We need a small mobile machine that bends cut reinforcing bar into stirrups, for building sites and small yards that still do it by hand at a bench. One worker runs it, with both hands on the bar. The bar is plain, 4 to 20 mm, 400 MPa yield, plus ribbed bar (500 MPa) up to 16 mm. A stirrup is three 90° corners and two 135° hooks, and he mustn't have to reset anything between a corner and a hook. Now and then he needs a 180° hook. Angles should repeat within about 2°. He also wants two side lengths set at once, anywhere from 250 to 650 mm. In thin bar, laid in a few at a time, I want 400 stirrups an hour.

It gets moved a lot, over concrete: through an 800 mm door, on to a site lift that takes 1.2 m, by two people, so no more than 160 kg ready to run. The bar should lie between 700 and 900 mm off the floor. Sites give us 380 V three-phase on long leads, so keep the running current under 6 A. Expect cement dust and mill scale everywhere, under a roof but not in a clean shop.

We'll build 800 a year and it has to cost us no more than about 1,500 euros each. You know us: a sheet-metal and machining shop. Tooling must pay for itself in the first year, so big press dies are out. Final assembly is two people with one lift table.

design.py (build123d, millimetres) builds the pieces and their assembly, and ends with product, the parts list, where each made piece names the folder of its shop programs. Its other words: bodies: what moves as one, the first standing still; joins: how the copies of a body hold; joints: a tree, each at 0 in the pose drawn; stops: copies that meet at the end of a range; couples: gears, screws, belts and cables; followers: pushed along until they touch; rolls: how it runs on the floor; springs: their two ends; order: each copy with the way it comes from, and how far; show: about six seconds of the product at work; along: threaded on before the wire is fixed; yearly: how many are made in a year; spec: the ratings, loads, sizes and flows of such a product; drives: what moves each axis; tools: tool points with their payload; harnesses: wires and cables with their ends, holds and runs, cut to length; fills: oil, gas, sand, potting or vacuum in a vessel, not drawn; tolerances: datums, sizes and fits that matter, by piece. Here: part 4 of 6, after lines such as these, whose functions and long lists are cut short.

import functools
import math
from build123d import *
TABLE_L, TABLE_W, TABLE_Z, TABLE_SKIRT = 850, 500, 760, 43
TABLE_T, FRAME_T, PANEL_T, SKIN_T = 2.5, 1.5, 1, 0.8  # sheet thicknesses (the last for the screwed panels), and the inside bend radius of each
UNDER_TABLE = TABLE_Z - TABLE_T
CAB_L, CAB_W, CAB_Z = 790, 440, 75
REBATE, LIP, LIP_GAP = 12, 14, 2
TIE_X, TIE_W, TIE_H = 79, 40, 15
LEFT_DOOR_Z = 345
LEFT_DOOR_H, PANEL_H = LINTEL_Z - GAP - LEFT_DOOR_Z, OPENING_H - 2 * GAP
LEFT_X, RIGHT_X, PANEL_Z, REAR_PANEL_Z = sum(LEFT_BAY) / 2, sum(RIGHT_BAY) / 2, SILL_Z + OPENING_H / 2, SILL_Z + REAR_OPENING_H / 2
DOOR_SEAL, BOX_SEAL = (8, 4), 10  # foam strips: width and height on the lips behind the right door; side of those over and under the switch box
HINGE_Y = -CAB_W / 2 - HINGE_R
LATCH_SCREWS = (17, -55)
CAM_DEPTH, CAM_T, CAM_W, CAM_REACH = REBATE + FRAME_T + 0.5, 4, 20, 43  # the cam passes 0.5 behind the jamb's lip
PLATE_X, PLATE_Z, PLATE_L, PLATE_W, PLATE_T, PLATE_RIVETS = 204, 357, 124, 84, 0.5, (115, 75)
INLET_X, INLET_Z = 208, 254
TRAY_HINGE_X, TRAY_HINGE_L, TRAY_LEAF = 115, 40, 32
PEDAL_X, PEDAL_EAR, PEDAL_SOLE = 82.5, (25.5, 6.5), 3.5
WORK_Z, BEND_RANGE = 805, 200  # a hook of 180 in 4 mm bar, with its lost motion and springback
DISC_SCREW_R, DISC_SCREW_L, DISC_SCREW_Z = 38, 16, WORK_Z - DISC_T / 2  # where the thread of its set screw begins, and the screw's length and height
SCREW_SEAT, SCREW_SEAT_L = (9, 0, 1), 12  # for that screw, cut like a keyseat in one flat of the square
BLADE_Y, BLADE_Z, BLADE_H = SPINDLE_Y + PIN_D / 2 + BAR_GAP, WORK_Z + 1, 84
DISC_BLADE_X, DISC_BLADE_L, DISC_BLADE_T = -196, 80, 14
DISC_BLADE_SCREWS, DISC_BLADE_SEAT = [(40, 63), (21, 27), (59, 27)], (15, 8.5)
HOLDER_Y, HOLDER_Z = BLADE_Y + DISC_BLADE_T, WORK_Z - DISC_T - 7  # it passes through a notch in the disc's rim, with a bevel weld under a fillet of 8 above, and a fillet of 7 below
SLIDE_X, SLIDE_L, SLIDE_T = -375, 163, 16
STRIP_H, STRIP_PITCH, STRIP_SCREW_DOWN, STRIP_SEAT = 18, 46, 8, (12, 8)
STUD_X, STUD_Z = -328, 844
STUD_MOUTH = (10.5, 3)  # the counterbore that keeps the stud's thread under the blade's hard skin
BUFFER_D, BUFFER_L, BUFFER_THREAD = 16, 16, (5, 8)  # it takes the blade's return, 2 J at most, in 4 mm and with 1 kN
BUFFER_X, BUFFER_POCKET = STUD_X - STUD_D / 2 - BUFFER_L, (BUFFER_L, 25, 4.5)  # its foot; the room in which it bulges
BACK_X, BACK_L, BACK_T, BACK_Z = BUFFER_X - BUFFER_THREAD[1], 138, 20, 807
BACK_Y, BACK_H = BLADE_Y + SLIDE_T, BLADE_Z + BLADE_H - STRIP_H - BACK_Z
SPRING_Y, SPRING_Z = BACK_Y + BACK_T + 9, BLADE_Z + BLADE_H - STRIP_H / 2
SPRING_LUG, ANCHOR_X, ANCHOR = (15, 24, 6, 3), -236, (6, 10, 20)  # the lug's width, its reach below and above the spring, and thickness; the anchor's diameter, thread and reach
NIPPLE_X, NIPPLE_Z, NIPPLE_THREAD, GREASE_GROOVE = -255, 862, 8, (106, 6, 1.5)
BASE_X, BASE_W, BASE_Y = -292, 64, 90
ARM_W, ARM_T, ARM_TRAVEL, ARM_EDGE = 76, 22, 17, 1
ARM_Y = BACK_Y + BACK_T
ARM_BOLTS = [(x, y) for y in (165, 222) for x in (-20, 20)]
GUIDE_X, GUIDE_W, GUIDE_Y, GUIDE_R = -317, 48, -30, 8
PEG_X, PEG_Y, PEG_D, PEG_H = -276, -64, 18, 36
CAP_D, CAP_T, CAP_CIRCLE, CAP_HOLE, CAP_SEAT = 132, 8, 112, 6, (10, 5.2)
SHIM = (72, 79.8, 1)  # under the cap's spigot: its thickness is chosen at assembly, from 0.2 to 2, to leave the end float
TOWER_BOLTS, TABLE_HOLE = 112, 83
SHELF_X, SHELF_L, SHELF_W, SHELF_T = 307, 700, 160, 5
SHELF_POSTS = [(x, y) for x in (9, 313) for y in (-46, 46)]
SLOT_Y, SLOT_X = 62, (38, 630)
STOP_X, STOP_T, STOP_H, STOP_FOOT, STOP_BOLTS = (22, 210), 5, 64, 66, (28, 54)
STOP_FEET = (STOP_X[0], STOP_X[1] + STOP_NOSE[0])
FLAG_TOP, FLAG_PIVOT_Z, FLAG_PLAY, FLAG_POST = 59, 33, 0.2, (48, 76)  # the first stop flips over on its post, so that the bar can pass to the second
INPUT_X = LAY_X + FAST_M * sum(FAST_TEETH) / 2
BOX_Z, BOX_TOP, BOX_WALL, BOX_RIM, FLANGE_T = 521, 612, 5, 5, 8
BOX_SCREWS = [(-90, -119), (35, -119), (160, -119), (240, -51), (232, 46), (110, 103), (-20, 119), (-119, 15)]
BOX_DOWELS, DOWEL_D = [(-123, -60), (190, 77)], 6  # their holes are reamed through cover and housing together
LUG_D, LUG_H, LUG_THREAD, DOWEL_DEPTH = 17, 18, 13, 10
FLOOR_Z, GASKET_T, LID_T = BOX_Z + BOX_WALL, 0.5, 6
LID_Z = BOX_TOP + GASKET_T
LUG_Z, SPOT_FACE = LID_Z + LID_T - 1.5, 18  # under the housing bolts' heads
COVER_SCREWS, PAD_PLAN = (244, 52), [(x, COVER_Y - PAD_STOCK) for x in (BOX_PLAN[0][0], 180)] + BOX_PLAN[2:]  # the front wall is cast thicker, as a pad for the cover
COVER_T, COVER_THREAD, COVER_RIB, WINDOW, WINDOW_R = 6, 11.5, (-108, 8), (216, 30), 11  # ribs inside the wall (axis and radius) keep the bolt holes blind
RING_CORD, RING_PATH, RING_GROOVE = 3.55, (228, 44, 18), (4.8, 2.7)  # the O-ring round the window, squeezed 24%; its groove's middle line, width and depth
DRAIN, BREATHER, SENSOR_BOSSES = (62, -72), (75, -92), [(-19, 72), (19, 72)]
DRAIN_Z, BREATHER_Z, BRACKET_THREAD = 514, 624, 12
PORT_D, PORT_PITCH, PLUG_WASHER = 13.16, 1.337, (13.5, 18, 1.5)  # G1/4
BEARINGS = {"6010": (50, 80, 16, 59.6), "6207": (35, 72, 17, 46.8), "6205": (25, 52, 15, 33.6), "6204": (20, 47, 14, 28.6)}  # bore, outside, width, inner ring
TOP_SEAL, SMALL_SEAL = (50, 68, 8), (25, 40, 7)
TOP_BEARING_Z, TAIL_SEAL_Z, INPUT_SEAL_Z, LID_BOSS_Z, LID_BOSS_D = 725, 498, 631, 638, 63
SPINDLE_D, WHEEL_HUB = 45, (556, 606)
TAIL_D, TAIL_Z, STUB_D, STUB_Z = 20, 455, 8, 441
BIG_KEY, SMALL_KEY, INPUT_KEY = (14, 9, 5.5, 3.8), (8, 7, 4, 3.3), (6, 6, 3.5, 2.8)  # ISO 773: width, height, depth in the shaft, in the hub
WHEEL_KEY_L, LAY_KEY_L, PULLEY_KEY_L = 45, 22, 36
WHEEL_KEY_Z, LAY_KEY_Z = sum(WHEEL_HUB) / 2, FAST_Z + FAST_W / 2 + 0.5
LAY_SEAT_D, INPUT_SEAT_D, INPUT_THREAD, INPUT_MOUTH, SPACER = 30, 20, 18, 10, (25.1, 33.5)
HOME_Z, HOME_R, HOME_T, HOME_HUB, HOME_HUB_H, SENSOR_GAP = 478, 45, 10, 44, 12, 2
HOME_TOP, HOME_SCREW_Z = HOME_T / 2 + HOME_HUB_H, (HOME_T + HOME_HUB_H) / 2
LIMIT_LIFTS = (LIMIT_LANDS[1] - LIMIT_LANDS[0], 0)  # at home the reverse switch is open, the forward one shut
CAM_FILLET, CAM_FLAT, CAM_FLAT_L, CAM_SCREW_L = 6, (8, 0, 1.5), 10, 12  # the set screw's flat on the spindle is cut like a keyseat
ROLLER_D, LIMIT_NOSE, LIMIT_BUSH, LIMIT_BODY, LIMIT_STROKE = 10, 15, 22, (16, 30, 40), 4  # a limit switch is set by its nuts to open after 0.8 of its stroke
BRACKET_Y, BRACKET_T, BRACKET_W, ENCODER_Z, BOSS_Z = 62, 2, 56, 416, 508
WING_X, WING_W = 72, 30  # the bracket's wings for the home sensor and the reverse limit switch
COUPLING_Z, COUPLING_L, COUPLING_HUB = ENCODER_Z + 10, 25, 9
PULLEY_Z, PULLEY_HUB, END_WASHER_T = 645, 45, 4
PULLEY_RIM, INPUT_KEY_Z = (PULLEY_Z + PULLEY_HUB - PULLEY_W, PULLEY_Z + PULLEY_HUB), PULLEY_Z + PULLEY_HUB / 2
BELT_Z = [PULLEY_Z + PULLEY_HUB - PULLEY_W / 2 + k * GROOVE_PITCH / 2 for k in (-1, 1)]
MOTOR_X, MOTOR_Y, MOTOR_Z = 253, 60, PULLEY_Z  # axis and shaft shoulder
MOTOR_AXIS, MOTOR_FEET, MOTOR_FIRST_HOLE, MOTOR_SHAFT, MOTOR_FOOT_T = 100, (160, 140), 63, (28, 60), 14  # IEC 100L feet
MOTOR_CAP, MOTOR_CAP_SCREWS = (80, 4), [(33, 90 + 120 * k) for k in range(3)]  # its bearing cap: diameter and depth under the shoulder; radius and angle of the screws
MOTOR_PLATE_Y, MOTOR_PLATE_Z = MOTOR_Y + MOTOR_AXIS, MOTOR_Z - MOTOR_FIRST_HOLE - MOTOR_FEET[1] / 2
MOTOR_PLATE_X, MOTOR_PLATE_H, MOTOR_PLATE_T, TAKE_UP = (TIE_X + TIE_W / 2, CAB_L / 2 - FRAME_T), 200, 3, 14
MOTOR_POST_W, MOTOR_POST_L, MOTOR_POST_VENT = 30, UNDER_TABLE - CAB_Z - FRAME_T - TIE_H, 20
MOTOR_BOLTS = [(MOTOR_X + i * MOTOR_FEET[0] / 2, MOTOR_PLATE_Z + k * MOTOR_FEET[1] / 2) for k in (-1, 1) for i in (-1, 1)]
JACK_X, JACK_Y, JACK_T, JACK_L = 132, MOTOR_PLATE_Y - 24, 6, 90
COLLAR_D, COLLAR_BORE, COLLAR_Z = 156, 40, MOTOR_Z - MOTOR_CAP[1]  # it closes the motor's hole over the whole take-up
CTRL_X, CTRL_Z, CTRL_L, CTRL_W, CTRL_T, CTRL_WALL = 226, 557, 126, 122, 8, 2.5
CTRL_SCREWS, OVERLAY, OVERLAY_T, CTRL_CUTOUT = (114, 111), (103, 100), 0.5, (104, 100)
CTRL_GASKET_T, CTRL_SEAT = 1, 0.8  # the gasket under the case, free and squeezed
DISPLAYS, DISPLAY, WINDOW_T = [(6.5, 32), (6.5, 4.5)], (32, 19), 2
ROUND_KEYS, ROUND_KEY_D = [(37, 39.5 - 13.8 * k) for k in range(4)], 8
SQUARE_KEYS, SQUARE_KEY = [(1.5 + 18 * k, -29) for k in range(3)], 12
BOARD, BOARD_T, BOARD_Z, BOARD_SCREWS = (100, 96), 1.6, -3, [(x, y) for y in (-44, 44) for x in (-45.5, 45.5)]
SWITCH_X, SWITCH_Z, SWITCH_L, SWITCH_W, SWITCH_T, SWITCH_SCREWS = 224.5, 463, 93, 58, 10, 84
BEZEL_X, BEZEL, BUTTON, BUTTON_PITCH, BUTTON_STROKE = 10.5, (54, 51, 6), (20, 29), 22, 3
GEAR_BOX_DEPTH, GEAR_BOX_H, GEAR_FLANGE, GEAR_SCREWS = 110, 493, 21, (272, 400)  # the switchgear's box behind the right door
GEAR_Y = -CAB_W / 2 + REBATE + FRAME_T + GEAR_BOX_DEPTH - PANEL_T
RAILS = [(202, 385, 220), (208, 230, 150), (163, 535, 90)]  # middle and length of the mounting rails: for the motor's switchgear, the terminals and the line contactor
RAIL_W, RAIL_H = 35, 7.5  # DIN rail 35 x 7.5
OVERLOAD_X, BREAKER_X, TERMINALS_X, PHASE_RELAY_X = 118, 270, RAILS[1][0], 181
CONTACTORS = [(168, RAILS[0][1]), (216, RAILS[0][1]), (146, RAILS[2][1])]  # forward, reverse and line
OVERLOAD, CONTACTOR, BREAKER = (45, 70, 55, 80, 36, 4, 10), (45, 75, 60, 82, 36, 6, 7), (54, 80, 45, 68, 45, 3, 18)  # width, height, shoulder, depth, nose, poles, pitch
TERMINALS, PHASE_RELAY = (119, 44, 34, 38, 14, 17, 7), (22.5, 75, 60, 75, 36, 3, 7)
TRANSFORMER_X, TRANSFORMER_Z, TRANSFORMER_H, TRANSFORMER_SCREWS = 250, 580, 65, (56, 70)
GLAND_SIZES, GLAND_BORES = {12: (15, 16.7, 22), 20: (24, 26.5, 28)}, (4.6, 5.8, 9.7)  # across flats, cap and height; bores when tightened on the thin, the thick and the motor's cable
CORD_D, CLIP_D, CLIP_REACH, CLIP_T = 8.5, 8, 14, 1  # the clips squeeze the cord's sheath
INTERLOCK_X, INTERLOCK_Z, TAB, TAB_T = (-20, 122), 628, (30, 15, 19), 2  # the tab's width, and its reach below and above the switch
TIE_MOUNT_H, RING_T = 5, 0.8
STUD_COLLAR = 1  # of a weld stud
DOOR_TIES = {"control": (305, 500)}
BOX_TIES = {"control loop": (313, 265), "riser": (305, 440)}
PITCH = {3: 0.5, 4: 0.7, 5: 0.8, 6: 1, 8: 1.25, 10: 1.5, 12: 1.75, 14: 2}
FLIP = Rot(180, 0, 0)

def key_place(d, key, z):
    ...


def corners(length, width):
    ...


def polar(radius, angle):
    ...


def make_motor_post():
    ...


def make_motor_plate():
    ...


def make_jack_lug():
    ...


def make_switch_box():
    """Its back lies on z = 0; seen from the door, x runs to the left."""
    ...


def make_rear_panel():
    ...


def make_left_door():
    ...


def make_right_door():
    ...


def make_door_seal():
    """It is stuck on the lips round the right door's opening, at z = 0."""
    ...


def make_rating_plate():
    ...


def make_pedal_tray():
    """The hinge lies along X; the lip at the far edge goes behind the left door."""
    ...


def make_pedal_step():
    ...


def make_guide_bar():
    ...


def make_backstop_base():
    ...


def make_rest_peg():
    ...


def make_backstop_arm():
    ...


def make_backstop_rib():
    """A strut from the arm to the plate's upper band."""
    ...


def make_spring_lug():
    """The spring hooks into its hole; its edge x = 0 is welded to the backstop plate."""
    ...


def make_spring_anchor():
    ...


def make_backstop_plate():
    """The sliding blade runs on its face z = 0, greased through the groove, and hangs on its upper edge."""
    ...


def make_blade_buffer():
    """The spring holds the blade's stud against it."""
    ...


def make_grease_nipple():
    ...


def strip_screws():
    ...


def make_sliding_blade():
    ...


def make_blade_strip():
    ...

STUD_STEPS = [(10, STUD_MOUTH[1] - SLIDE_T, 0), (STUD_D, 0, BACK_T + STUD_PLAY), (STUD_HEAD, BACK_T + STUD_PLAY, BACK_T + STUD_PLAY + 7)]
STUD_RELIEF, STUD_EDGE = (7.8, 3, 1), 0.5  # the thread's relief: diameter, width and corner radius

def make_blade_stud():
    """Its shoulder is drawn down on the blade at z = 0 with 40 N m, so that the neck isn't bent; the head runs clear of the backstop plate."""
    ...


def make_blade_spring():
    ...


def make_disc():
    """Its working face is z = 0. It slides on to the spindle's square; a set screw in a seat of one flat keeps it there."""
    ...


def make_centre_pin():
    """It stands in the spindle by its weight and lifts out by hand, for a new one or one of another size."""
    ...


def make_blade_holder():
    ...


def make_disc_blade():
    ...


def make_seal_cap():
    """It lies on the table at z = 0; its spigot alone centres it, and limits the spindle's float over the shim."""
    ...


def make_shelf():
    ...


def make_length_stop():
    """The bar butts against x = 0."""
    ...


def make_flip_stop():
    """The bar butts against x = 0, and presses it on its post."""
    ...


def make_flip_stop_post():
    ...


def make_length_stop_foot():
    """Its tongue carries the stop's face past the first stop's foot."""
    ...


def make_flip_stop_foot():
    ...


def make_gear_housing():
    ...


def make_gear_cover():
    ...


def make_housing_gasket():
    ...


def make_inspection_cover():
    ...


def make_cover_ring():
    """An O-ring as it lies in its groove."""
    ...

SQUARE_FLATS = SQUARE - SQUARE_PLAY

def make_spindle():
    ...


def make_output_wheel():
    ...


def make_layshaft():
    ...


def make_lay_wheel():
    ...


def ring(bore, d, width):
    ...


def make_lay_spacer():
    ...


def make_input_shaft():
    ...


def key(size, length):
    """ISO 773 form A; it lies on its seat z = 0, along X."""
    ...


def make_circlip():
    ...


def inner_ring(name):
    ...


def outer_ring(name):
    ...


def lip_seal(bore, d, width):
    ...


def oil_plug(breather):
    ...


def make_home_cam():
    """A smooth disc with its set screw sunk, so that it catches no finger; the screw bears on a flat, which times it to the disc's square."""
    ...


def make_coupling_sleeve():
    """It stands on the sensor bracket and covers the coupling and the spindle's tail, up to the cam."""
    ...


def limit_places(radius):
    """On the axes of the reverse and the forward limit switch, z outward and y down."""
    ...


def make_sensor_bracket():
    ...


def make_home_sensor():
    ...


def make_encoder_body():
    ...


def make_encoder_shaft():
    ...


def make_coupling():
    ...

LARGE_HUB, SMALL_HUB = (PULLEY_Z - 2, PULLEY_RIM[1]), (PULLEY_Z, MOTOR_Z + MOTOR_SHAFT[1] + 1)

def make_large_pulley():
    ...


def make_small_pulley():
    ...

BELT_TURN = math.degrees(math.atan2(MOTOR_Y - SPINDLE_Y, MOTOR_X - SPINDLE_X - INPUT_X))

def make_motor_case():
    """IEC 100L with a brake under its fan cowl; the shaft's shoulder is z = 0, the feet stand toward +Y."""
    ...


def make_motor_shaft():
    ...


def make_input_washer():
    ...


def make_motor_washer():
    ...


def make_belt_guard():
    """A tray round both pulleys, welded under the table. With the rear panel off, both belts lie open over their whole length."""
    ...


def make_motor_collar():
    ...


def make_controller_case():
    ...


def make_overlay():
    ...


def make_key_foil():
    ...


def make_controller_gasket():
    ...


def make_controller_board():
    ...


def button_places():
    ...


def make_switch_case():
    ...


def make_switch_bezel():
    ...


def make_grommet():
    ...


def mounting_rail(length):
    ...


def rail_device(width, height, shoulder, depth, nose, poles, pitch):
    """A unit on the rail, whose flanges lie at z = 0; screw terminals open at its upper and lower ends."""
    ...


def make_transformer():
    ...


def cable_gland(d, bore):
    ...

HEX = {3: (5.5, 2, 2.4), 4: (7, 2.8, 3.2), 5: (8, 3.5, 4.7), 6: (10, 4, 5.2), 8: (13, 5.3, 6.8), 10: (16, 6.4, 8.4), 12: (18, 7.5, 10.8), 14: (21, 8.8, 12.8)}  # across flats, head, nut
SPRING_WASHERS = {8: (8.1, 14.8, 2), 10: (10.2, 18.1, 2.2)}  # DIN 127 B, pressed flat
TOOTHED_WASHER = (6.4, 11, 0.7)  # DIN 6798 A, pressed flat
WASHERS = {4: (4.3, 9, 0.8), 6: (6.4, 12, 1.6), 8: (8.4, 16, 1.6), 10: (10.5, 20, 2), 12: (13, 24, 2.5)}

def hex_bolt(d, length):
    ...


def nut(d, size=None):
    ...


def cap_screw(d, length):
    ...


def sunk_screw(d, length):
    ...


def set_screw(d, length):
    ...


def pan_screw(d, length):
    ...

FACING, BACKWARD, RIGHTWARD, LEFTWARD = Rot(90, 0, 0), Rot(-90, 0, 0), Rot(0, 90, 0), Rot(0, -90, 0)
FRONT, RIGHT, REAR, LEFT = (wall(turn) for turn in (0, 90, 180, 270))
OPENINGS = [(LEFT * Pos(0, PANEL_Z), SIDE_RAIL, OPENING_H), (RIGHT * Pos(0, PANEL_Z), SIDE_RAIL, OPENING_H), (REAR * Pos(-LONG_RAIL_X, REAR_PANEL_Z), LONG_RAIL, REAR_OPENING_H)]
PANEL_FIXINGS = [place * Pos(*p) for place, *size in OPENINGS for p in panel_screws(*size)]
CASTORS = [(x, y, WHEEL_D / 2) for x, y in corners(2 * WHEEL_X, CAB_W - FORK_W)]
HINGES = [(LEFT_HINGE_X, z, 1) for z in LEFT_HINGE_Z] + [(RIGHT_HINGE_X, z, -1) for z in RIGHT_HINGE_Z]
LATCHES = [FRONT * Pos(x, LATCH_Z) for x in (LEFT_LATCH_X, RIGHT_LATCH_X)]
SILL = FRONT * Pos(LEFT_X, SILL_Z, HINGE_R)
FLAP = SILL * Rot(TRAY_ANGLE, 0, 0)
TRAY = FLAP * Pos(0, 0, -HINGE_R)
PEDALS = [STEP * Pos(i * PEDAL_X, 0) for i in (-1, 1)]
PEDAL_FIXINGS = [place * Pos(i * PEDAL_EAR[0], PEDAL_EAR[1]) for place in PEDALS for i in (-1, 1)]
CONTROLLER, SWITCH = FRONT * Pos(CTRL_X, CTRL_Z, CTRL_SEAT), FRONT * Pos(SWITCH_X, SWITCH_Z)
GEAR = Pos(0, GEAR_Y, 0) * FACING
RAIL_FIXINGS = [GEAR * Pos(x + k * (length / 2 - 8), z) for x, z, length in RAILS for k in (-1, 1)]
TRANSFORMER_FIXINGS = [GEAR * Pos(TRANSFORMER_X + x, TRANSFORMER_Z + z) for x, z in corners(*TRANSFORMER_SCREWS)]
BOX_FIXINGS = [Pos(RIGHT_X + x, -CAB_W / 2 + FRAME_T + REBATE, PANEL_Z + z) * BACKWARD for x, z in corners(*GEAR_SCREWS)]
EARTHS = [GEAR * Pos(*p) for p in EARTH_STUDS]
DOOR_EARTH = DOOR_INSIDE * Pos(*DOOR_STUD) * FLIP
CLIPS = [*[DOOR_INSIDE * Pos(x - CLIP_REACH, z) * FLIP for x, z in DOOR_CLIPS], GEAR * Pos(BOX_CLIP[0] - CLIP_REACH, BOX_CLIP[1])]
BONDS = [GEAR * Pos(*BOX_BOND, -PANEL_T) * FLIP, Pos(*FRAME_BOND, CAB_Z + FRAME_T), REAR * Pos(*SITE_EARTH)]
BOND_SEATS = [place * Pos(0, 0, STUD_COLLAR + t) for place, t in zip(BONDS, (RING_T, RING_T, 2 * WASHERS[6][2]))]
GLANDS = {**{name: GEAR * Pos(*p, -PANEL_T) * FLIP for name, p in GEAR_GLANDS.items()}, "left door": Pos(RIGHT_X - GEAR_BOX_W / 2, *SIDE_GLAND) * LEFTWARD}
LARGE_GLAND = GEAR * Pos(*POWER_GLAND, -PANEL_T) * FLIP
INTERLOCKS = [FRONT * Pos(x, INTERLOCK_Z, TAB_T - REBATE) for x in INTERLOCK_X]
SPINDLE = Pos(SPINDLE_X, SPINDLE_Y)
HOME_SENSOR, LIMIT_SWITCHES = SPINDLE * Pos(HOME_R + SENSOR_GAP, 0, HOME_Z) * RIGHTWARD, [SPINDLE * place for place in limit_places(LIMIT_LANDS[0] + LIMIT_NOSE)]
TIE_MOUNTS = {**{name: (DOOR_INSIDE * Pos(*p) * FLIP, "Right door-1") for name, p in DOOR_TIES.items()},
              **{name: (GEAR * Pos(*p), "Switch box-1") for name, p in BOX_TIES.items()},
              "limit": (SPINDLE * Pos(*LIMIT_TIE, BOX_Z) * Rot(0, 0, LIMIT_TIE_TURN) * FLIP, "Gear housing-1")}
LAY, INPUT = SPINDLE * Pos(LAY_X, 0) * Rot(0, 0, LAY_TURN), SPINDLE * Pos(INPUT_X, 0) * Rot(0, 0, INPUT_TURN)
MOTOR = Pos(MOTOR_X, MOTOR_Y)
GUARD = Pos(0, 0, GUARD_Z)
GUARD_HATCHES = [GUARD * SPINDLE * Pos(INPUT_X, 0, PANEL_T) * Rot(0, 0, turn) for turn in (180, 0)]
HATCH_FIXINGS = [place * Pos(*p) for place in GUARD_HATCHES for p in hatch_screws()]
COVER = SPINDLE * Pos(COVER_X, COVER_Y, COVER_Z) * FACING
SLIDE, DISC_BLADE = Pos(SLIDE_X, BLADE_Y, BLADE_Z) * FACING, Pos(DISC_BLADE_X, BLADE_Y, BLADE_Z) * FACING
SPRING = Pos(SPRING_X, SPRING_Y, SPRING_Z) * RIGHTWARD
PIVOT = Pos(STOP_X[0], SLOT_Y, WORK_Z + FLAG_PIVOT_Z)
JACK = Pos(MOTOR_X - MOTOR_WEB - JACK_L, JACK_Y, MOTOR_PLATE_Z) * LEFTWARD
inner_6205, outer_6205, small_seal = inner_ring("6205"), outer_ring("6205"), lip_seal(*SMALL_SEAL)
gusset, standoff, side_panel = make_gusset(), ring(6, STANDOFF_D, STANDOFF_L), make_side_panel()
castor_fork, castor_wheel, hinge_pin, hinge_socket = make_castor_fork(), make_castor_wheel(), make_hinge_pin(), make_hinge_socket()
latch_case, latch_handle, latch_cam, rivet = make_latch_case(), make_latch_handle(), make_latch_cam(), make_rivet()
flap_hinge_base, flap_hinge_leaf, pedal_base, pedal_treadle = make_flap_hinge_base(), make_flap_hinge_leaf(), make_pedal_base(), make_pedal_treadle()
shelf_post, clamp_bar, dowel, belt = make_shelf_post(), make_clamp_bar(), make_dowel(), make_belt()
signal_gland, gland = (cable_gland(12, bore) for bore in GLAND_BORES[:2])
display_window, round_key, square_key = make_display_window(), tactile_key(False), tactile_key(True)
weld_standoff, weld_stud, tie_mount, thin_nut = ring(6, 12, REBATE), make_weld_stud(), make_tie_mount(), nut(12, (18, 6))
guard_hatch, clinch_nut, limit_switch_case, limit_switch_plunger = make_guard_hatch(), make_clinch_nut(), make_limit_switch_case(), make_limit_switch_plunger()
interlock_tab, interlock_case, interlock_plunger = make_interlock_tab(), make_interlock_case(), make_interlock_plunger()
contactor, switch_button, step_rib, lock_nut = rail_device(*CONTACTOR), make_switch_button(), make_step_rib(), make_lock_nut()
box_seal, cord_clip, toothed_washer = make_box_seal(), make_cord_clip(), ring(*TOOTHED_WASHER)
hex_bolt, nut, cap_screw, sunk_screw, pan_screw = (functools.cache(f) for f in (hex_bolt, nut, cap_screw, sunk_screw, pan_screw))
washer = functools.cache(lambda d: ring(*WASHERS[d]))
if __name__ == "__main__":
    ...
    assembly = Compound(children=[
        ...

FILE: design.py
        Pos(TIE_X, MOTOR_PLATE_Y + MOTOR_POST_W / 2, CAB_Z + FRAME_T + TIE_H) * make_motor_post(),  # Motor post-1
        Pos(MOTOR_PLATE_X[0], MOTOR_PLATE_Y, MOTOR_PLATE_Z) * make_motor_plate(),  # Motor plate-1
        Pos(JACK_X, JACK_Y, MOTOR_PLATE_Z) * RIGHTWARD * make_jack_lug(),  # Jack lug-1
        Pos(RIGHT_X, GEAR_Y + PANEL_T, PANEL_Z) * Rot(0, 0, 180) * FACING * make_switch_box(),  # Switch box-1
        *[place * FLIP * weld_standoff for place in BOX_FIXINGS],  # Box standoff
        *[place * Pos(0, 0, PANEL_T) * pan_screw(6, 10) for place in BOX_FIXINGS],  # Flange screw
        *[FRONT * Pos(RIGHT_X, PANEL_Z + i * (GEAR_BOX_H + BOX_SEAL) / 2, -REBATE - FRAME_T) * box_seal for i in (-1, 1)],  # Box seal
        *[Pos(*p) * castor_fork for p in CASTORS],  # Castor fork
        *[Pos(*p) * FACING * castor_wheel for p in CASTORS],  # Castor wheel

        *[place * side_panel for place, *_ in OPENINGS[:2]],  # Side panel
        OPENINGS[2][0] * make_rear_panel(),  # Rear panel-1
        *[place * pan_screw(6, 12) for place in PANEL_FIXINGS],  # Panel screw
        FRONT * Pos(LEFT_X, LEFT_DOOR_Z + LEFT_DOOR_H / 2) * make_left_door(),  # Left door-1
        FRONT * Pos(RIGHT_X, PANEL_Z) * make_right_door(),  # Right door-1
        FRONT * Pos(RIGHT_X, PANEL_Z, -REBATE) * make_door_seal(),  # Door seal-1
        *[Pos(x, HINGE_Y, z) * Rot(0, 0, 90 + 60 * i) * hinge_pin for x, z, i in HINGES],  # Hinge pin
        *[Pos(x, HINGE_Y, z) * Rot(0, 0, 90 - 60 * i) * hinge_socket for x, z, i in HINGES],  # Hinge socket
        *[place * latch_case for place in LATCHES],  # Latch case
        *[place * latch_handle for place in LATCHES],  # Latch handle
        *[place * Pos(0, 0, -CAM_DEPTH) * Rot(0, 0, turn) * latch_cam for place, turn in zip(LATCHES, (0, 180))],  # Latch cam
        *[place * Pos(0, 0, -CAM_DEPTH - CAM_T) * FLIP * washer(4) for place in LATCHES],  # Cam washer
        *[place * Pos(0, 0, -CAM_DEPTH - CAM_T - WASHERS[4][2]) * FLIP * pan_screw(4, 8) for place in LATCHES],  # Cam screw
        *[place * Pos(0, y, -PANEL_T) * FLIP * pan_screw(4, 6) for place in LATCHES for y in LATCH_SCREWS],  # Latch screw
        FRONT * Pos(PLATE_X, PLATE_Z) * make_rating_plate(),  # Rating plate-1
        *[FRONT * Pos(PLATE_X + x, PLATE_Z + z, PLATE_T) * rivet for x, z in corners(*PLATE_RIVETS)],  # Plate rivet
        FRONT * Pos(INLET_X, INLET_Z) * make_grommet(),  # Grommet-1

        TRAY * make_pedal_tray(),  # Pedal tray-1
        TRAY * make_pedal_step(),  # Pedal step-1
        *[TRAY * Pos(i * PEDAL_X, 0) * step_rib for i in (-1, 1)],  # Step rib
        *[SILL * Pos(i * TRAY_HINGE_X, 0) * flap_hinge_base for i in (-1, 1)],  # Flap hinge base
        *[FLAP * Pos(i * TRAY_HINGE_X, 0) * flap_hinge_leaf for i in (-1, 1)],  # Flap hinge leaf
        *[place * pedal_base for place in PEDALS],  # Pedal base
        *[place * pedal_treadle for place in PEDALS],  # Pedal treadle
        *[place * Pos(0, 0, PEDAL_SOLE) * pan_screw(4, 10) for place in PEDAL_FIXINGS],  # Pedal screw
        *[place * Pos(0, 0, -FRAME_T) * FLIP * nut(4) for place in PEDAL_FIXINGS],  # Pedal nut

        Pos(GUIDE_X, GUIDE_Y, TABLE_Z) * make_guide_bar(),  # Guide bar-1
        Pos(BASE_X, BASE_Y, TABLE_Z) * make_backstop_base(),  # Backstop base-1
        Pos(PEG_X, PEG_Y, TABLE_Z) * make_rest_peg(),  # Rest peg-1
        Pos(BASE_X, ARM_Y, WORK_Z) * make_backstop_arm(),  # Backstop arm-1
        Pos(BASE_X, ARM_Y, WORK_Z + ARM_T) * Plane.YZ.location * make_backstop_rib(),  # Backstop rib-1
        Pos(BACK_X, BACK_Y, BACK_Z) * FACING * make_backstop_plate(),  # Backstop plate-1
        *[Pos(BASE_X + x, y, WORK_Z + ARM_T) * washer(12) for x, y in ARM_BOLTS],  # Backstop washer
        *[Pos(BASE_X + x, y, WORK_Z + ARM_T + WASHERS[12][2]) * hex_bolt(12, 45) for x, y in ARM_BOLTS],  # Backstop bolt
        SLIDE * make_sliding_blade(),  # Sliding blade-1
        SLIDE * Pos(0, BLADE_H, -SLIDE_T) * make_blade_strip(),  # Blade strip-1
        *[SLIDE * Pos(x, BLADE_H - STRIP_SCREW_DOWN, -STRIP_SEAT[1]) * cap_screw(6, 20) for x in strip_screws()],  # Strip screw
        Pos(STUD_X, BACK_Y, STUD_Z) * BACKWARD * make_blade_stud(),  # Blade stud-1
        Pos(BUFFER_X, BACK_Y + BACK_T / 2, STUD_Z) * RIGHTWARD * make_blade_buffer(),  # Blade buffer-1
        SPRING * make_blade_spring(),  # Blade spring-1
        Pos(BUFFER_X, BACK_Y + BACK_T, SPRING_Z) * Plane.YZ.location * make_spring_lug(),  # Spring lug-1
        Pos(ANCHOR_X, BACK_Y + SLIDE_T, SPRING_Z) * BACKWARD * make_spring_anchor(),  # Spring anchor-1
        Pos(NIPPLE_X, BACK_Y + BACK_T, NIPPLE_Z) * BACKWARD * make_grease_nipple(),  # Grease nipple-1
        SPINDLE * Pos(0, 0, WORK_Z) * make_disc(),  # Disc-1
        SPINDLE * Pos(0, 0, WORK_Z) * make_centre_pin(),  # Centre pin-1
        SPINDLE * Pos(SQUARE_FLATS / 2 - SCREW_SEAT[2] + DISC_SCREW_L, 0, DISC_SCREW_Z) * RIGHTWARD * set_screw(8, DISC_SCREW_L),  # Disc set screw-1
        Pos(DISC_BLADE_X, HOLDER_Y, HOLDER_Z) * make_blade_holder(),  # Blade holder-1
        DISC_BLADE * make_disc_blade(),  # Disc blade-1
        *[DISC_BLADE * Pos(*p, -DISC_BLADE_SEAT[1]) * cap_screw(8, 20) for p in DISC_BLADE_SCREWS],  # Blade screw
        SPINDLE * Pos(0, 0, TABLE_Z) * make_seal_cap(),  # Seal cap-1
        SPINDLE * Pos(0, 0, TABLE_Z + CAP_T - TOP_SEAL[2]) * lip_seal(*TOP_SEAL),  # Top seal-1
        *[SPINDLE * Pos(*polar(CAP_CIRCLE / 2, 90 * k), TABLE_Z + CAP_T - CAP_SEAT[1]) * cap_screw(5, 12) for k in range(4)],  # Cap screw
        SPINDLE * Pos(0, 0, TOP_BEARING_Z + BEARINGS["6010"][2]) * ring(*SHIM),  # Shim-1
        *[SPINDLE * Pos(*p, TABLE_Z) * hex_bolt(14, 35) for p in corners(TOWER_BOLTS, TOWER_BOLTS)],  # Reducer bolt

        Pos(SHELF_X, 0, WORK_Z) * make_shelf(),  # Shelf-1
        *[Pos(*p, TABLE_Z) * shelf_post for p in SHELF_POSTS],  # Shelf post
        *[Pos(*p, WORK_Z) * sunk_screw(5, 16) for p in SHELF_POSTS],  # Shelf screw
        *[Pos(*p, UNDER_TABLE) * FLIP * hex_bolt(6, 16) for p in SHELF_POSTS],  # Post bolt
        Pos(STOP_X[0] - FLAG_PLAY, 0, WORK_Z) * make_flip_stop(),  # Flip stop-1
        Pos(STOP_X[0] + STOP_T, 0, WORK_Z) * make_flip_stop_post(),  # Flip stop post-1
        Pos(STOP_X[0], 0, WORK_Z) * make_flip_stop_foot(),  # Flip stop foot-1
        PIVOT * Pos(2 * STOP_T, 0) * RIGHTWARD * hex_bolt(10, 30),  # Pivot bolt-1
        *[PIVOT * Pos(-2 * FLAG_PLAY - k * HEX[10][2], 0) * LEFTWARD * nut(10) for k in (0, 1)],  # Pivot nut
        Pos(STOP_X[1], 0, WORK_Z) * make_length_stop(),  # Length stop-1
        Pos(STOP_FEET[1], 0, WORK_Z) * make_length_stop_foot(),  # Length stop foot-1
        *[Pos(x + sum(STOP_BOLTS) / 2, SLOT_Y, WORK_Z - SHELF_T) * clamp_bar for x in STOP_FEET],  # Clamp bar
        *[Pos(x + dx, SLOT_Y, WORK_Z + STOP_T) * hex_bolt(8, 20) for x in STOP_FEET for dx in STOP_BOLTS],  # Stop bolt

        SPINDLE * make_gear_housing(),  # Gear housing-1
        SPINDLE * make_gear_cover(),  # Gear cover-1
        SPINDLE * Pos(0, 0, BOX_TOP) * make_housing_gasket(),  # Housing gasket-1
        *[SPINDLE * Pos(*p, LUG_Z) * hex_bolt(6, 16) for p in BOX_SCREWS],  # Housing bolt
        *[SPINDLE * Pos(*p, BOX_TOP - DOWEL_DEPTH) * dowel for p in BOX_DOWELS],  # Dowel
        COVER * Pos(0, 0, RING_CORD / 2 - RING_GROOVE[1]) * make_cover_ring(),  # Cover ring-1
        COVER * make_inspection_cover(),  # Inspection cover-1
        *[COVER * Pos(*p, COVER_T) * hex_bolt(6, 16) for p in corners(*COVER_SCREWS)],  # Cover bolt
        SPINDLE * Pos(*DRAIN, DRAIN_Z) * FLIP * ring(*PLUG_WASHER),  # Plug washer-1
        SPINDLE * Pos(*DRAIN, DRAIN_Z - PLUG_WASHER[2]) * FLIP * oil_plug(False),  # Drain plug-1
        SPINDLE * Pos(*BREATHER, BREATHER_Z) * oil_plug(True),  # Breather plug-1
        SPINDLE * make_spindle(),  # Spindle-1
        SPINDLE * make_output_wheel(),  # Output wheel-1
        SPINDLE * key_place(SPINDLE_D, BIG_KEY, WHEEL_KEY_Z) * key(BIG_KEY, WHEEL_KEY_L),  # Wheel key-1
        SPINDLE * Pos(0, 0, WHEEL_HUB[0]) * make_circlip(),  # Circlip-1
        SPINDLE * Pos(0, 0, TOP_BEARING_Z) * inner_ring("6010"),  # Top bearing inner-1
        SPINDLE * Pos(0, 0, TOP_BEARING_Z) * outer_ring("6010"),  # Top bearing outer-1
        SPINDLE * Pos(0, 0, FLOOR_Z - BEARINGS["6207"][2]) * inner_ring("6207"),  # Foot bearing inner-1
        SPINDLE * Pos(0, 0, FLOOR_Z - BEARINGS["6207"][2]) * outer_ring("6207"),  # Foot bearing outer-1
        LAY * make_layshaft(),  # Layshaft-1
        LAY * make_lay_wheel(),  # Lay wheel-1
        LAY * key_place(LAY_SEAT_D, SMALL_KEY, LAY_KEY_Z) * key(SMALL_KEY, LAY_KEY_L),  # Lay key-1
        LAY * Pos(0, 0, FLOOR_Z) * make_lay_spacer(),  # Lay spacer-1
        INPUT * make_input_shaft(),  # Input shaft-1
        *[place * Pos(0, 0, z) * inner_6205 for place, z in ((LAY, FLOOR_Z - BEARINGS["6205"][2]), (LAY, LID_Z), (INPUT, LID_Z))],  # Shaft bearing inner
        *[place * Pos(0, 0, z) * outer_6205 for place, z in ((LAY, FLOOR_Z - BEARINGS["6205"][2]), (LAY, LID_Z), (INPUT, LID_Z))],  # Shaft bearing outer
        INPUT * Pos(0, 0, FLOOR_Z - BEARINGS["6204"][2]) * inner_ring("6204"),  # Input bearing inner-1
        INPUT * Pos(0, 0, FLOOR_Z - BEARINGS["6204"][2]) * outer_ring("6204"),  # Input bearing outer-1
        *[place * small_seal for place in (SPINDLE * Pos(0, 0, TAIL_SEAL_Z + SMALL_SEAL[2]) * FLIP, INPUT * Pos(0, 0, INPUT_SEAL_Z))],  # Shaft seal
        INPUT * make_large_pulley(),  # Large pulley-1
        INPUT * key_place(INPUT_SEAT_D, INPUT_KEY, INPUT_KEY_Z) * key(INPUT_KEY, PULLEY_KEY_L),  # Input key-1
        INPUT * Pos(0, 0, PULLEY_Z + PULLEY_HUB) * make_input_washer(),  # Input washer-1
        INPUT * Pos(0, 0, PULLEY_Z + PULLEY_HUB + END_WASHER_T) * ring(*SPRING_WASHERS[8]),  # Input lock washer-1
        INPUT * Pos(0, 0, PULLEY_Z + PULLEY_HUB + END_WASHER_T + SPRING_WASHERS[8][2]) * hex_bolt(8, 20),  # Input bolt-1

        SPINDLE * Pos(0, 0, HOME_Z) * make_home_cam(),  # Home cam-1
        SPINDLE * Pos(TAIL_D / 2 - CAM_FLAT[2] + CAM_SCREW_L, 0, HOME_Z + HOME_SCREW_Z) * RIGHTWARD * set_screw(6, CAM_SCREW_L),  # Cam set screw-1
        SPINDLE * make_sensor_bracket(),  # Sensor bracket-1
        SPINDLE * make_coupling_sleeve(),  # Coupling sleeve-1
        *[SPINDLE * Pos(*p, BOSS_Z - BRACKET_T) * FLIP * hex_bolt(6, 12) for p in SENSOR_BOSSES],  # Bracket bolt
        HOME_SENSOR * make_home_sensor(),  # Home sensor-1
        *[SPINDLE * Pos(x, 0, HOME_Z) * RIGHTWARD * thin_nut for x in (WING_X - BRACKET_T - 6, WING_X)],  # Sensor nut
        *[place * limit_switch_case for place in LIMIT_SWITCHES],  # Limit switch case
        *[place * Pos(0, 0, lift) * limit_switch_plunger for place, lift in zip(LIMIT_SWITCHES, LIMIT_LIFTS)],  # Limit switch plunger
        *[SPINDLE * place * thin_nut for radius in (BRACKET_Y - BRACKET_T - 6, BRACKET_Y) for place in limit_places(radius)],  # Limit switch nut
        SPINDLE * Pos(0, 0, ENCODER_Z) * make_encoder_body(),  # Encoder body-1
        SPINDLE * Pos(0, 0, ENCODER_Z) * make_encoder_shaft(),  # Encoder shaft-1
        *[SPINDLE * Pos(*polar(20, 90 + 120 * k), ENCODER_Z + BRACKET_T) * pan_screw(3, 8) for k in range(3)],  # Encoder screw
        SPINDLE * Pos(0, 0, COUPLING_Z) * make_coupling(),  # Coupling-1

        MOTOR * Pos(0, 0, MOTOR_Z) * make_motor_case(),  # Motor case-1
        MOTOR * Pos(0, 0, MOTOR_Z) * make_motor_shaft(),  # Motor shaft-1
        MOTOR * key_place(MOTOR_SHAFT[0], SMALL_KEY, MOTOR_Z + PULLEY_HUB / 2 + 5) * key(SMALL_KEY, PULLEY_KEY_L),  # Motor key-1
        MOTOR * make_small_pulley(),  # Small pulley-1
        MOTOR * Pos(0, 0, SMALL_HUB[1]) * make_motor_washer(),  # Motor washer-1
        MOTOR * Pos(0, 0, SMALL_HUB[1] + END_WASHER_T) * ring(*SPRING_WASHERS[10]),  # Motor lock washer-1
        MOTOR * Pos(0, 0, SMALL_HUB[1] + END_WASHER_T + SPRING_WASHERS[10][2]) * hex_bolt(10, 25),  # Pulley bolt-1
        *[SPINDLE * Pos(INPUT_X, 0, z) * Rot(0, 0, BELT_TURN) * belt for z in BELT_Z],  # Belt
        *[Pos(x, y, z) * BACKWARD * washer(10) for y in (MOTOR_PLATE_Y + MOTOR_PLATE_T, MOTOR_PLATE_Y - MOTOR_FOOT_T - 2) for x, z in MOTOR_BOLTS],  # Foot washer
        *[Pos(x, MOTOR_PLATE_Y + MOTOR_PLATE_T + 2, z) * BACKWARD * hex_bolt(10, 35) for x, z in MOTOR_BOLTS],  # Foot bolt
        *[Pos(x, MOTOR_PLATE_Y - MOTOR_FOOT_T - 2, z) * FACING * lock_nut for x, z in MOTOR_BOLTS],  # Foot nut
        JACK * hex_bolt(10, JACK_L),  # Jack bolt-1
        Pos(JACK_X, JACK_Y, MOTOR_PLATE_Z) * LEFTWARD * nut(10),  # Lug nut-1
        Pos(JACK_X - HEX[10][2], JACK_Y, MOTOR_PLATE_Z) * LEFTWARD * nut(10),  # Jack nut-1

        GUARD * make_belt_guard(),  # Belt guard-1
        *[place * guard_hatch for place in GUARD_HATCHES],  # Guard hatch
        *[place * Pos(0, 0, FRAME_T) * clinch_nut for place in HATCH_FIXINGS],  # Hatch nut
        *[place * Pos(0, 0, -PANEL_T) * FLIP * hex_bolt(5, 8) for place in HATCH_FIXINGS],  # Hatch bolt

        MOTOR * Pos(0, 0, COLLAR_Z) * make_motor_collar(),  # Motor collar-1
        *[MOTOR * Pos(*polar(*p), COLLAR_Z + FRAME_T) * pan_screw(4, 10) for p in MOTOR_CAP_SCREWS],  # Collar screw

        CONTROLLER * make_controller_case(),  # Controller case-1
        CONTROLLER * Pos(0, 0, CTRL_T) * make_overlay(),  # Overlay-1
        CONTROLLER * Pos(0, 0, CTRL_T) * make_key_foil(),  # Key foil-1
        CONTROLLER * Pos(0, 0, -CTRL_SEAT) * make_controller_gasket(),  # Controller gasket-1
        *[CONTROLLER * Pos(*p, CTRL_T - OVERLAY_T) * display_window for p in DISPLAYS],  # Display window
        CONTROLLER * Pos(0, 0, BOARD_Z - BOARD_T) * make_controller_board(),  # Controller board-1
        *[CONTROLLER * Pos(*p, BOARD_Z) * round_key for p in ROUND_KEYS],  # Angle key
        *[CONTROLLER * Pos(*p, BOARD_Z) * square_key for p in SQUARE_KEYS],  # Jog key
        *[CONTROLLER * Pos(*p, BOARD_Z - BOARD_T) * FLIP * pan_screw(2.9, 8) for p in BOARD_SCREWS],  # Board screw
        *[CONTROLLER * Pos(*p, CTRL_T) * pan_screw(4, 16) for p in corners(*CTRL_SCREWS)],  # Controller screw
        *[CONTROLLER * Pos(*p, -CTRL_SEAT - PANEL_T) * FLIP * nut(4) for p in corners(*CTRL_SCREWS)],  # Controller nut
        SWITCH * make_switch_case(),  # Switch case-1
        SWITCH * Pos(0, 0, SWITCH_T) * make_switch_bezel(),  # Switch bezel-1
        SWITCH * Pos(*button_places()[0], SWITCH_T + BEZEL[2] - 2) * switch_button,  # Start button-1
        SWITCH * Pos(*button_places()[1], SWITCH_T + BEZEL[2] - 2) * switch_button,  # Stop button-1
        *[SWITCH * Pos(i * SWITCH_SCREWS / 2, 0, SWITCH_T - 2.5) * pan_screw(3, 12) for i in (-1, 1)],  # Switch screw
        *[SWITCH * Pos(i * SWITCH_SCREWS / 2, 0, -PANEL_T) * FLIP * nut(3) for i in (-1, 1)],  # Switch nut
        GEAR * Pos(*RAILS[0][:2]) * mounting_rail(RAILS[0][2]),  # Middle rail-1
        GEAR * Pos(*RAILS[1][:2]) * mounting_rail(RAILS[1][2]),  # Lower rail-1
        GEAR * Pos(*RAILS[2][:2]) * mounting_rail(RAILS[2][2]),  # Upper rail-1
        *[place * Pos(0, 0, z) * pan_screw(4, 10) for places, z in ((RAIL_FIXINGS, 1), (TRANSFORMER_FIXINGS, 1.5)) for place in places],  # Box screw
        *[place * Pos(0, 0, -PANEL_T) * FLIP * nut(4) for place in RAIL_FIXINGS + TRANSFORMER_FIXINGS],  # Box nut
        GEAR * Pos(BREAKER_X, RAILS[0][1], RAIL_H) * rail_device(*BREAKER),  # Breaker-1
        *[GEAR * Pos(*p, RAIL_H) * contactor for p in CONTACTORS],  # Contactor
        GEAR * Pos(PHASE_RELAY_X, RAILS[2][1], RAIL_H) * rail_device(*PHASE_RELAY),  # Phase relay-1
        GEAR * Pos(OVERLOAD_X, RAILS[0][1], RAIL_H) * rail_device(*OVERLOAD),  # Overload relay-1
        GEAR * Pos(TERMINALS_X, RAILS[1][1], RAIL_H) * rail_device(*TERMINALS),  # Terminal strip-1
        GEAR * Pos(TRANSFORMER_X, TRANSFORMER_Z) * make_transformer(),  # Transformer-1
        *[place * signal_gland for place in list(GLANDS.values())[:4]],  # Signal gland
        *[place * gland for place in list(GLANDS.values())[4:]],  # Gland
        *[place * Pos(0, 0, -PANEL_T) * FLIP * nut(12, (17, 5)) for place in GLANDS.values()],  # Gland nut
        LARGE_GLAND * cable_gland(20, GLAND_BORES[2]),  # Large gland-1
        LARGE_GLAND * Pos(0, 0, -PANEL_T) * FLIP * nut(20, (26, 6)),  # Large gland nut-1
        *[place * Pos(0, 0, -PANEL_T) * FLIP * hex_bolt(6, 20) for place in EARTHS],  # Earth stud
        *[place * Pos(0, 0, z) * nut(6) for z in (0, HEX[6][2] + RING_T) for place in EARTHS],  # Earth nut
        DOOR_EARTH * weld_stud,  # Door stud-1
        DOOR_EARTH * Pos(0, 0, STUD_COLLAR + RING_T) * nut(6),  # Door nut-1
        *[place * weld_stud for place in CLIPS],  # Clip stud
        *[place * Pos(0, 0, STUD_COLLAR) * cord_clip for place in CLIPS],  # Cord clip
        *[place * Pos(0, 0, STUD_COLLAR + 2 * CLIP_T) * nut(6) for place in CLIPS],  # Clip nut
        *[place * weld_stud for place in BONDS],  # Bond stud
        *[BONDS[2] * Pos(0, 0, STUD_COLLAR + k * WASHERS[6][2]) * washer(6) for k in (0, 1)],  # Bond washer
        *[place * toothed_washer for place in BOND_SEATS],  # Toothed washer
        *[place * Pos(0, 0, TOOTHED_WASHER[2]) * nut(6) for place in BOND_SEATS],  # Bond nut
        *[place * interlock_tab for place in INTERLOCKS],  # Interlock tab
        *[place * interlock_case for place in INTERLOCKS],  # Interlock case
        *[place * Pos(0, 0, REBATE - TAB_T - PANEL_T) * interlock_plunger for place in INTERLOCKS],  # Interlock plunger
        *[place * thin_nut for place in INTERLOCKS],  # Interlock nut
        *[place * tie_mount for place, _ in TIE_MOUNTS.values()],  # Tie mount
    ])


# ================================================================ The product
GREEN, BLUE, BLACK = "#5f7d77 paint", "#0a84f5 paint", "black plastic"
MILD, SHEET, PLATE = "mild steel S235", "steel DC01", "structural steel S355"
UP, DOWN, FORWARD, BACK, TO_LEFT, TO_RIGHT = [0, 0, 1], [0, 0, -1], [0, -1, 0], [0, 1, 0], [-1, 0, 0], [1, 0, 0]


def copies(name, *numbers):
    """Name-1 to Name-n, or the copies of these numbers."""
    return [f"{name}-{k}" for k in (range(1, numbers[0] + 1) if len(numbers) == 1 else numbers)]


def at(place, *point):
    return [round(v, 3) for v in (place * Pos(*point)).position]


def way(place, *direction):
    return [round(v, 5) for v in (place * Pos(*direction)).position - place.position]


def made(material, finish, *names, **more):
    return {name: {"folder": name.lower().replace(" ", "_"), "material": material, "finish": finish, **more} for name in names}


def bought(what, *names, **more):
    return {name: {"bought": what, **more} for name in names}


def thread(male, d, start, end, pitch=None):
    return {"male": male, "d": d, "pitch": pitch or PITCH[d], "from": list(start), "to": list(end)}


def joined(how, first, *others):
    return [[other, first, how] for other in others]


def paired(how, firsts, seconds):
    return [[a, b, how] for a, b in zip(firsts, seconds)]


def put(names, side=None, travel=None, **more):
    return {"put": names if isinstance(names, list) else [names], **({"from": side, "travel": travel} if side else {}), **more}


def group(name, *steps):
    return {"group": name, "steps": list(steps)}


def hinge(name, on, point, axis, span=None, **more):
    return {"name": name, "type": "hinge", "on": on, "moves": name, "at": list(point), "axis": axis, **({"range": span} if span else {}), **more}


def slide(name, on, point, axis, span, **more):
    return {**hinge(name, on, point, axis, span, **more), "type": "slide"}


MOTOR_NAME = "three-phase brake motor IEC 100L B3, aluminium frame, 2.2 kW 380 V 1440 rpm, spring-set brake 30 N m with rectifier"
PEDAL_NAME = "foot switch with return spring and microswitch, 250 V 10 A"
SWITCH_NAME = "start and stop push-button station with rubber boot, one make and one break contact, 24 V 3 A"
LIMIT_NAME = "limit switch with roller plunger, bush M12 x 1 and lead, one positive-opening break contact, 24 V 3 A"
ENCODER_NAME = "incremental encoder 50 mm, 600 pulses, 12 to 24 V"
LATCH_NAME = "push-button cabinet lock with quarter-turn handle"
INTERLOCK_NAME = "door switch with plunger and bush M12 x 1, one make contact, 24 V 3 A"
CASTOR_NAME = "rigid weld-on castor with iron wheel 63 mm"
HINGE_NAME = "weld-on lift-off hinge 10 x 52"
FLAP_NAME = "weld-on flap hinge 40 mm"
STOP_MEET = STOP_FEET[1] - STOP_X[0] - STOP_FOOT
POSTS = ["Front left post-1", "Front right post-1", "Rear left post-1", "Rear right post-1"]
FOOT_PLATES = [f"{side} foot plate-{k}" for k in (1, 2) for side in ("Left", "Right")]
MOUNTS = dict(zip(TIE_MOUNTS, copies("Tie mount", len(TIE_MOUNTS))))
DOOR_MOUNTS, BOX_MOUNTS = [MOUNTS[name] for name in DOOR_TIES], [MOUNTS[name] for name in BOX_TIES]
TOP_BEARING, FOOT_BEARING, INPUT_BEARING = ([f"{name} bearing {part}-1" for part in ("inner", "outer")] for name in ("Top", "Foot", "Input"))
SHAFT_BEARINGS = [[f"Shaft bearing {part}-{k}" for part in ("inner", "outer")] for k in (1, 2, 3)]

PIECES = {
    **made(MILD, GREEN, "Table", "Head plate", "Left foot plate", "Right foot plate", "Motor post", "Motor plate", "Jack lug",
           "Guide bar", "Backstop base", "Rest peg", "Seal cap", "Inspection cover", "Interlock tab", "Spring lug"),
    **made(SHEET, GREEN, "Front left post", "Front right post", "Rear left post", "Rear right post", "Middle post", "Long bottom rail", "Side bottom rail",
           "Long top rail", "Rear top rail", "Side top rail", "Cross tie", "Gusset", "Switch box", "Belt guard", "Guard hatch", "Motor collar"),
    **made(SHEET, BLUE, "Side panel", "Rear panel", "Left door", "Right door", "Pedal tray", "Pedal step"),
    **made(MILD, BLUE, "Shelf", "Flip stop", "Flip stop post", "Flip stop foot", "Length stop", "Length stop foot", "Clamp bar", "Step rib"),
    **made(PLATE, GREEN, "Backstop arm", "Backstop rib", "Disc", "Blade holder", "Backstop plate"),
    **made("alloy steel 42CrMo4", "#5e5957 steel", "Disc blade"),
    **made("alloy steel 42CrMo4", "#5e5957 steel", "Sliding blade",
           threads=[thread(False, 10, (STUD_X - SLIDE_X, STUD_Z - BLADE_Z, -SLIDE_T), (STUD_X - SLIDE_X, STUD_Z - BLADE_Z, -STUD_MOUTH[1]))]),
    **made("steel C45", "#5e5957 steel", "Blade strip"),
    **made("alloy steel 42CrMo4", "blackened steel", "Blade stud", threads=[thread(True, 10, (0, 0, -STUD_RELIEF[1]), (0, 0, STUD_STEPS[0][1]))]),
    **made("spring steel", "steel", "Blade spring"),
    **made("alloy steel 42CrMo4", GREEN, "Centre pin", "Spindle"),  # of the spindle only the top is painted
    **made("case-hardening steel 16MnCr5", "steel", "Layshaft", "Input shaft"),
    **made("steel C45", "steel", "Output wheel", "Lay wheel", "Lay spacer"),
    **made("cast iron", GREEN, "Gear housing", "Gear cover"),
    **made("cast iron", "dark grey paint", "Large pulley", "Small pulley"),
    **made(MILD, "blackened steel", "Shelf post", "Home cam"),
    **made(MILD, "black paint", "Sensor bracket", "Coupling sleeve"),
    **made(MILD, "zinc steel", "Input washer", "Motor washer", "Latch cam"),
    **made("card", "grey", "Housing gasket"),
    **made("aluminium 5052-H32", "aluminium", "Rating plate"),
    **made("ABS V0", "#2e2f33 plastic", "Controller case"),
    **made("PET", "#76838f plastic", "Overlay"),
    **made("PET", "clear", "Key foil"),
    **made("rubber EPDM", "black rubber", "Controller gasket"),
    **made("acrylic", "#8c1420 plastic", "Display window"),
    **made("FR4", "green", "Controller board"),
    **bought(MOTOR_NAME, "Motor case", material="aluminium", finish="#3d5f8a paint", grams=21800,
             threads=[thread(False, 4, (*polar(*p), -MOTOR_CAP[1]), (*polar(*p), -MOTOR_CAP[1] - 12)) for p in MOTOR_CAP_SCREWS]),
    **bought(MOTOR_NAME, "Motor shaft", material="steel", finish="steel", grams=2200, threads=[thread(False, 10, (0, 0, MOTOR_SHAFT[1]), (0, 0, MOTOR_SHAFT[1] - 22))]),
    **bought("raw-edge cogged V-belt AX 990, 13 x 8", "Belt", material="rubber", finish="black rubber", grams=105),  # plain A belts would carry only 1.6 kW on the small pulley
    # The 6010 and the two 6205 in the cover stand above the oil: they are the sealed and greased kind, 2RS
    **bought("BEARING 6010", "Top bearing inner", "Top bearing outer"),
    **bought("BEARING 6207", "Foot bearing inner", "Foot bearing outer"),
    **bought("BEARING 6205", "Shaft bearing inner", "Shaft bearing outer"),
    **bought("BEARING 6204", "Input bearing inner", "Input bearing outer"),
    **bought("radial lip seal 50 x 68 x 8", "Top seal", material="rubber NBR", finish="black rubber"),
    **bought("radial lip seal 25 x 40 x 7", "Shaft seal", material="rubber NBR", finish="black rubber"),
    **bought("O-ring ISO 3601, 160 x 3.55", "Cover ring", material="rubber NBR", finish="black rubber"),
    **bought("self-adhesive foam sealing strip 8 x 4, EPDM", "Door seal", material="foam", finish="black rubber"),
    **bought("self-adhesive foam sealing strip 10 x 10, EPDM", "Box seal", material="foam", finish="black rubber"),
    **bought("shim ring 72 x 80, from a set of 0.2 to 2", "Shim", material="steel", finish="steel"),
    **bought("spring anchor with cross hole, M6 x 20", "Spring anchor", material="steel", finish="blackened steel", threads=[thread(True, ANCHOR[0], (0, 0, 0), (0, 0, -ANCHOR[1]))]),
    **bought("cylindrical buffer 16 x 16, polyurethane of 80 Shore A, with stud M5 x 8", "Blade buffer", material="rubber PU", finish="black rubber", grams=7,
             threads=[thread(True, BUFFER_THREAD[0], (0, 0, 0), (0, 0, -BUFFER_THREAD[1]))]),
    **bought("sealing washer DIN 7603 A 13.5 x 18 x 1.5", "Plug washer", material="copper", finish="copper"),
    **bought("parallel key ISO 773 A 14 x 9 x 45", "Wheel key", material="steel C45", finish="steel"),
    **bought("parallel key ISO 773 A 8 x 7 x 22", "Lay key", material="steel C45", finish="steel"),
    **bought("parallel key ISO 773 A 8 x 7 x 36", "Motor key", material="steel C45", finish="steel"),
    **bought("parallel key ISO 773 A 6 x 6 x 36", "Input key", material="steel C45", finish="steel"),
    **bought("circlip DIN 471 45 x 1.75", "Circlip", material="spring steel", finish="blackened steel", flexible=True),
    **bought("oil drain plug G1/4", "Drain plug", material="steel", finish="zinc steel", threads=[thread(True, PORT_D, (0, 0, 0), (0, 0, -10), PORT_PITCH)]),
    **bought("oil filler and breather plug G1/4 with dipstick", "Breather plug", material="brass", finish="brass", threads=[thread(True, PORT_D, (0, 0, 0), (0, 0, -10), PORT_PITCH)]),
    **bought("grease nipple DIN 71412 A M6", "Grease nipple", material="steel", finish="zinc steel", threads=[thread(True, 6, (0, 0, 0), (0, 0, -5.5))]),
    **bought(ENCODER_NAME, "Encoder body", material="aluminium", finish="black paint", grams=170,
             threads=[thread(False, 3, (*polar(20, 90 + 120 * k), 0), (*polar(20, 90 + 120 * k), -8)) for k in range(3)]),
    **bought(ENCODER_NAME, "Encoder shaft", material="steel", finish="steel", grams=15),
    **bought("flexible clamp coupling 8 x 8", "Coupling", material="aluminium", finish="aluminium"),
    **bought("inductive sensor M12, 4 mm, NPN, 10 to 30 V", "Home sensor", material="brass", finish="nickel", grams=35, threads=[thread(True, 12, (0, 0, 0), (0, 0, 58), 1)]),
    **bought(LIMIT_NAME, "Limit switch case", material="zinc", finish="black paint", grams=90, threads=[thread(True, 12, (0, 0, 0), (0, 0, LIMIT_BUSH), 1)]),
    **bought(LIMIT_NAME, "Limit switch plunger", material="stainless steel 420", finish="steel"),
    **bought(CASTOR_NAME, "Castor fork", material=MILD, finish=GREEN),
    **bought(CASTOR_NAME, "Castor wheel", material="cast iron", finish="#b5b2a6 paint"),
    **bought(HINGE_NAME, "Hinge pin", material=MILD, finish=GREEN),
    **bought(HINGE_NAME, "Hinge socket", material=MILD, finish=BLUE),
    **bought(FLAP_NAME, "Flap hinge base", material=MILD, finish=GREEN),
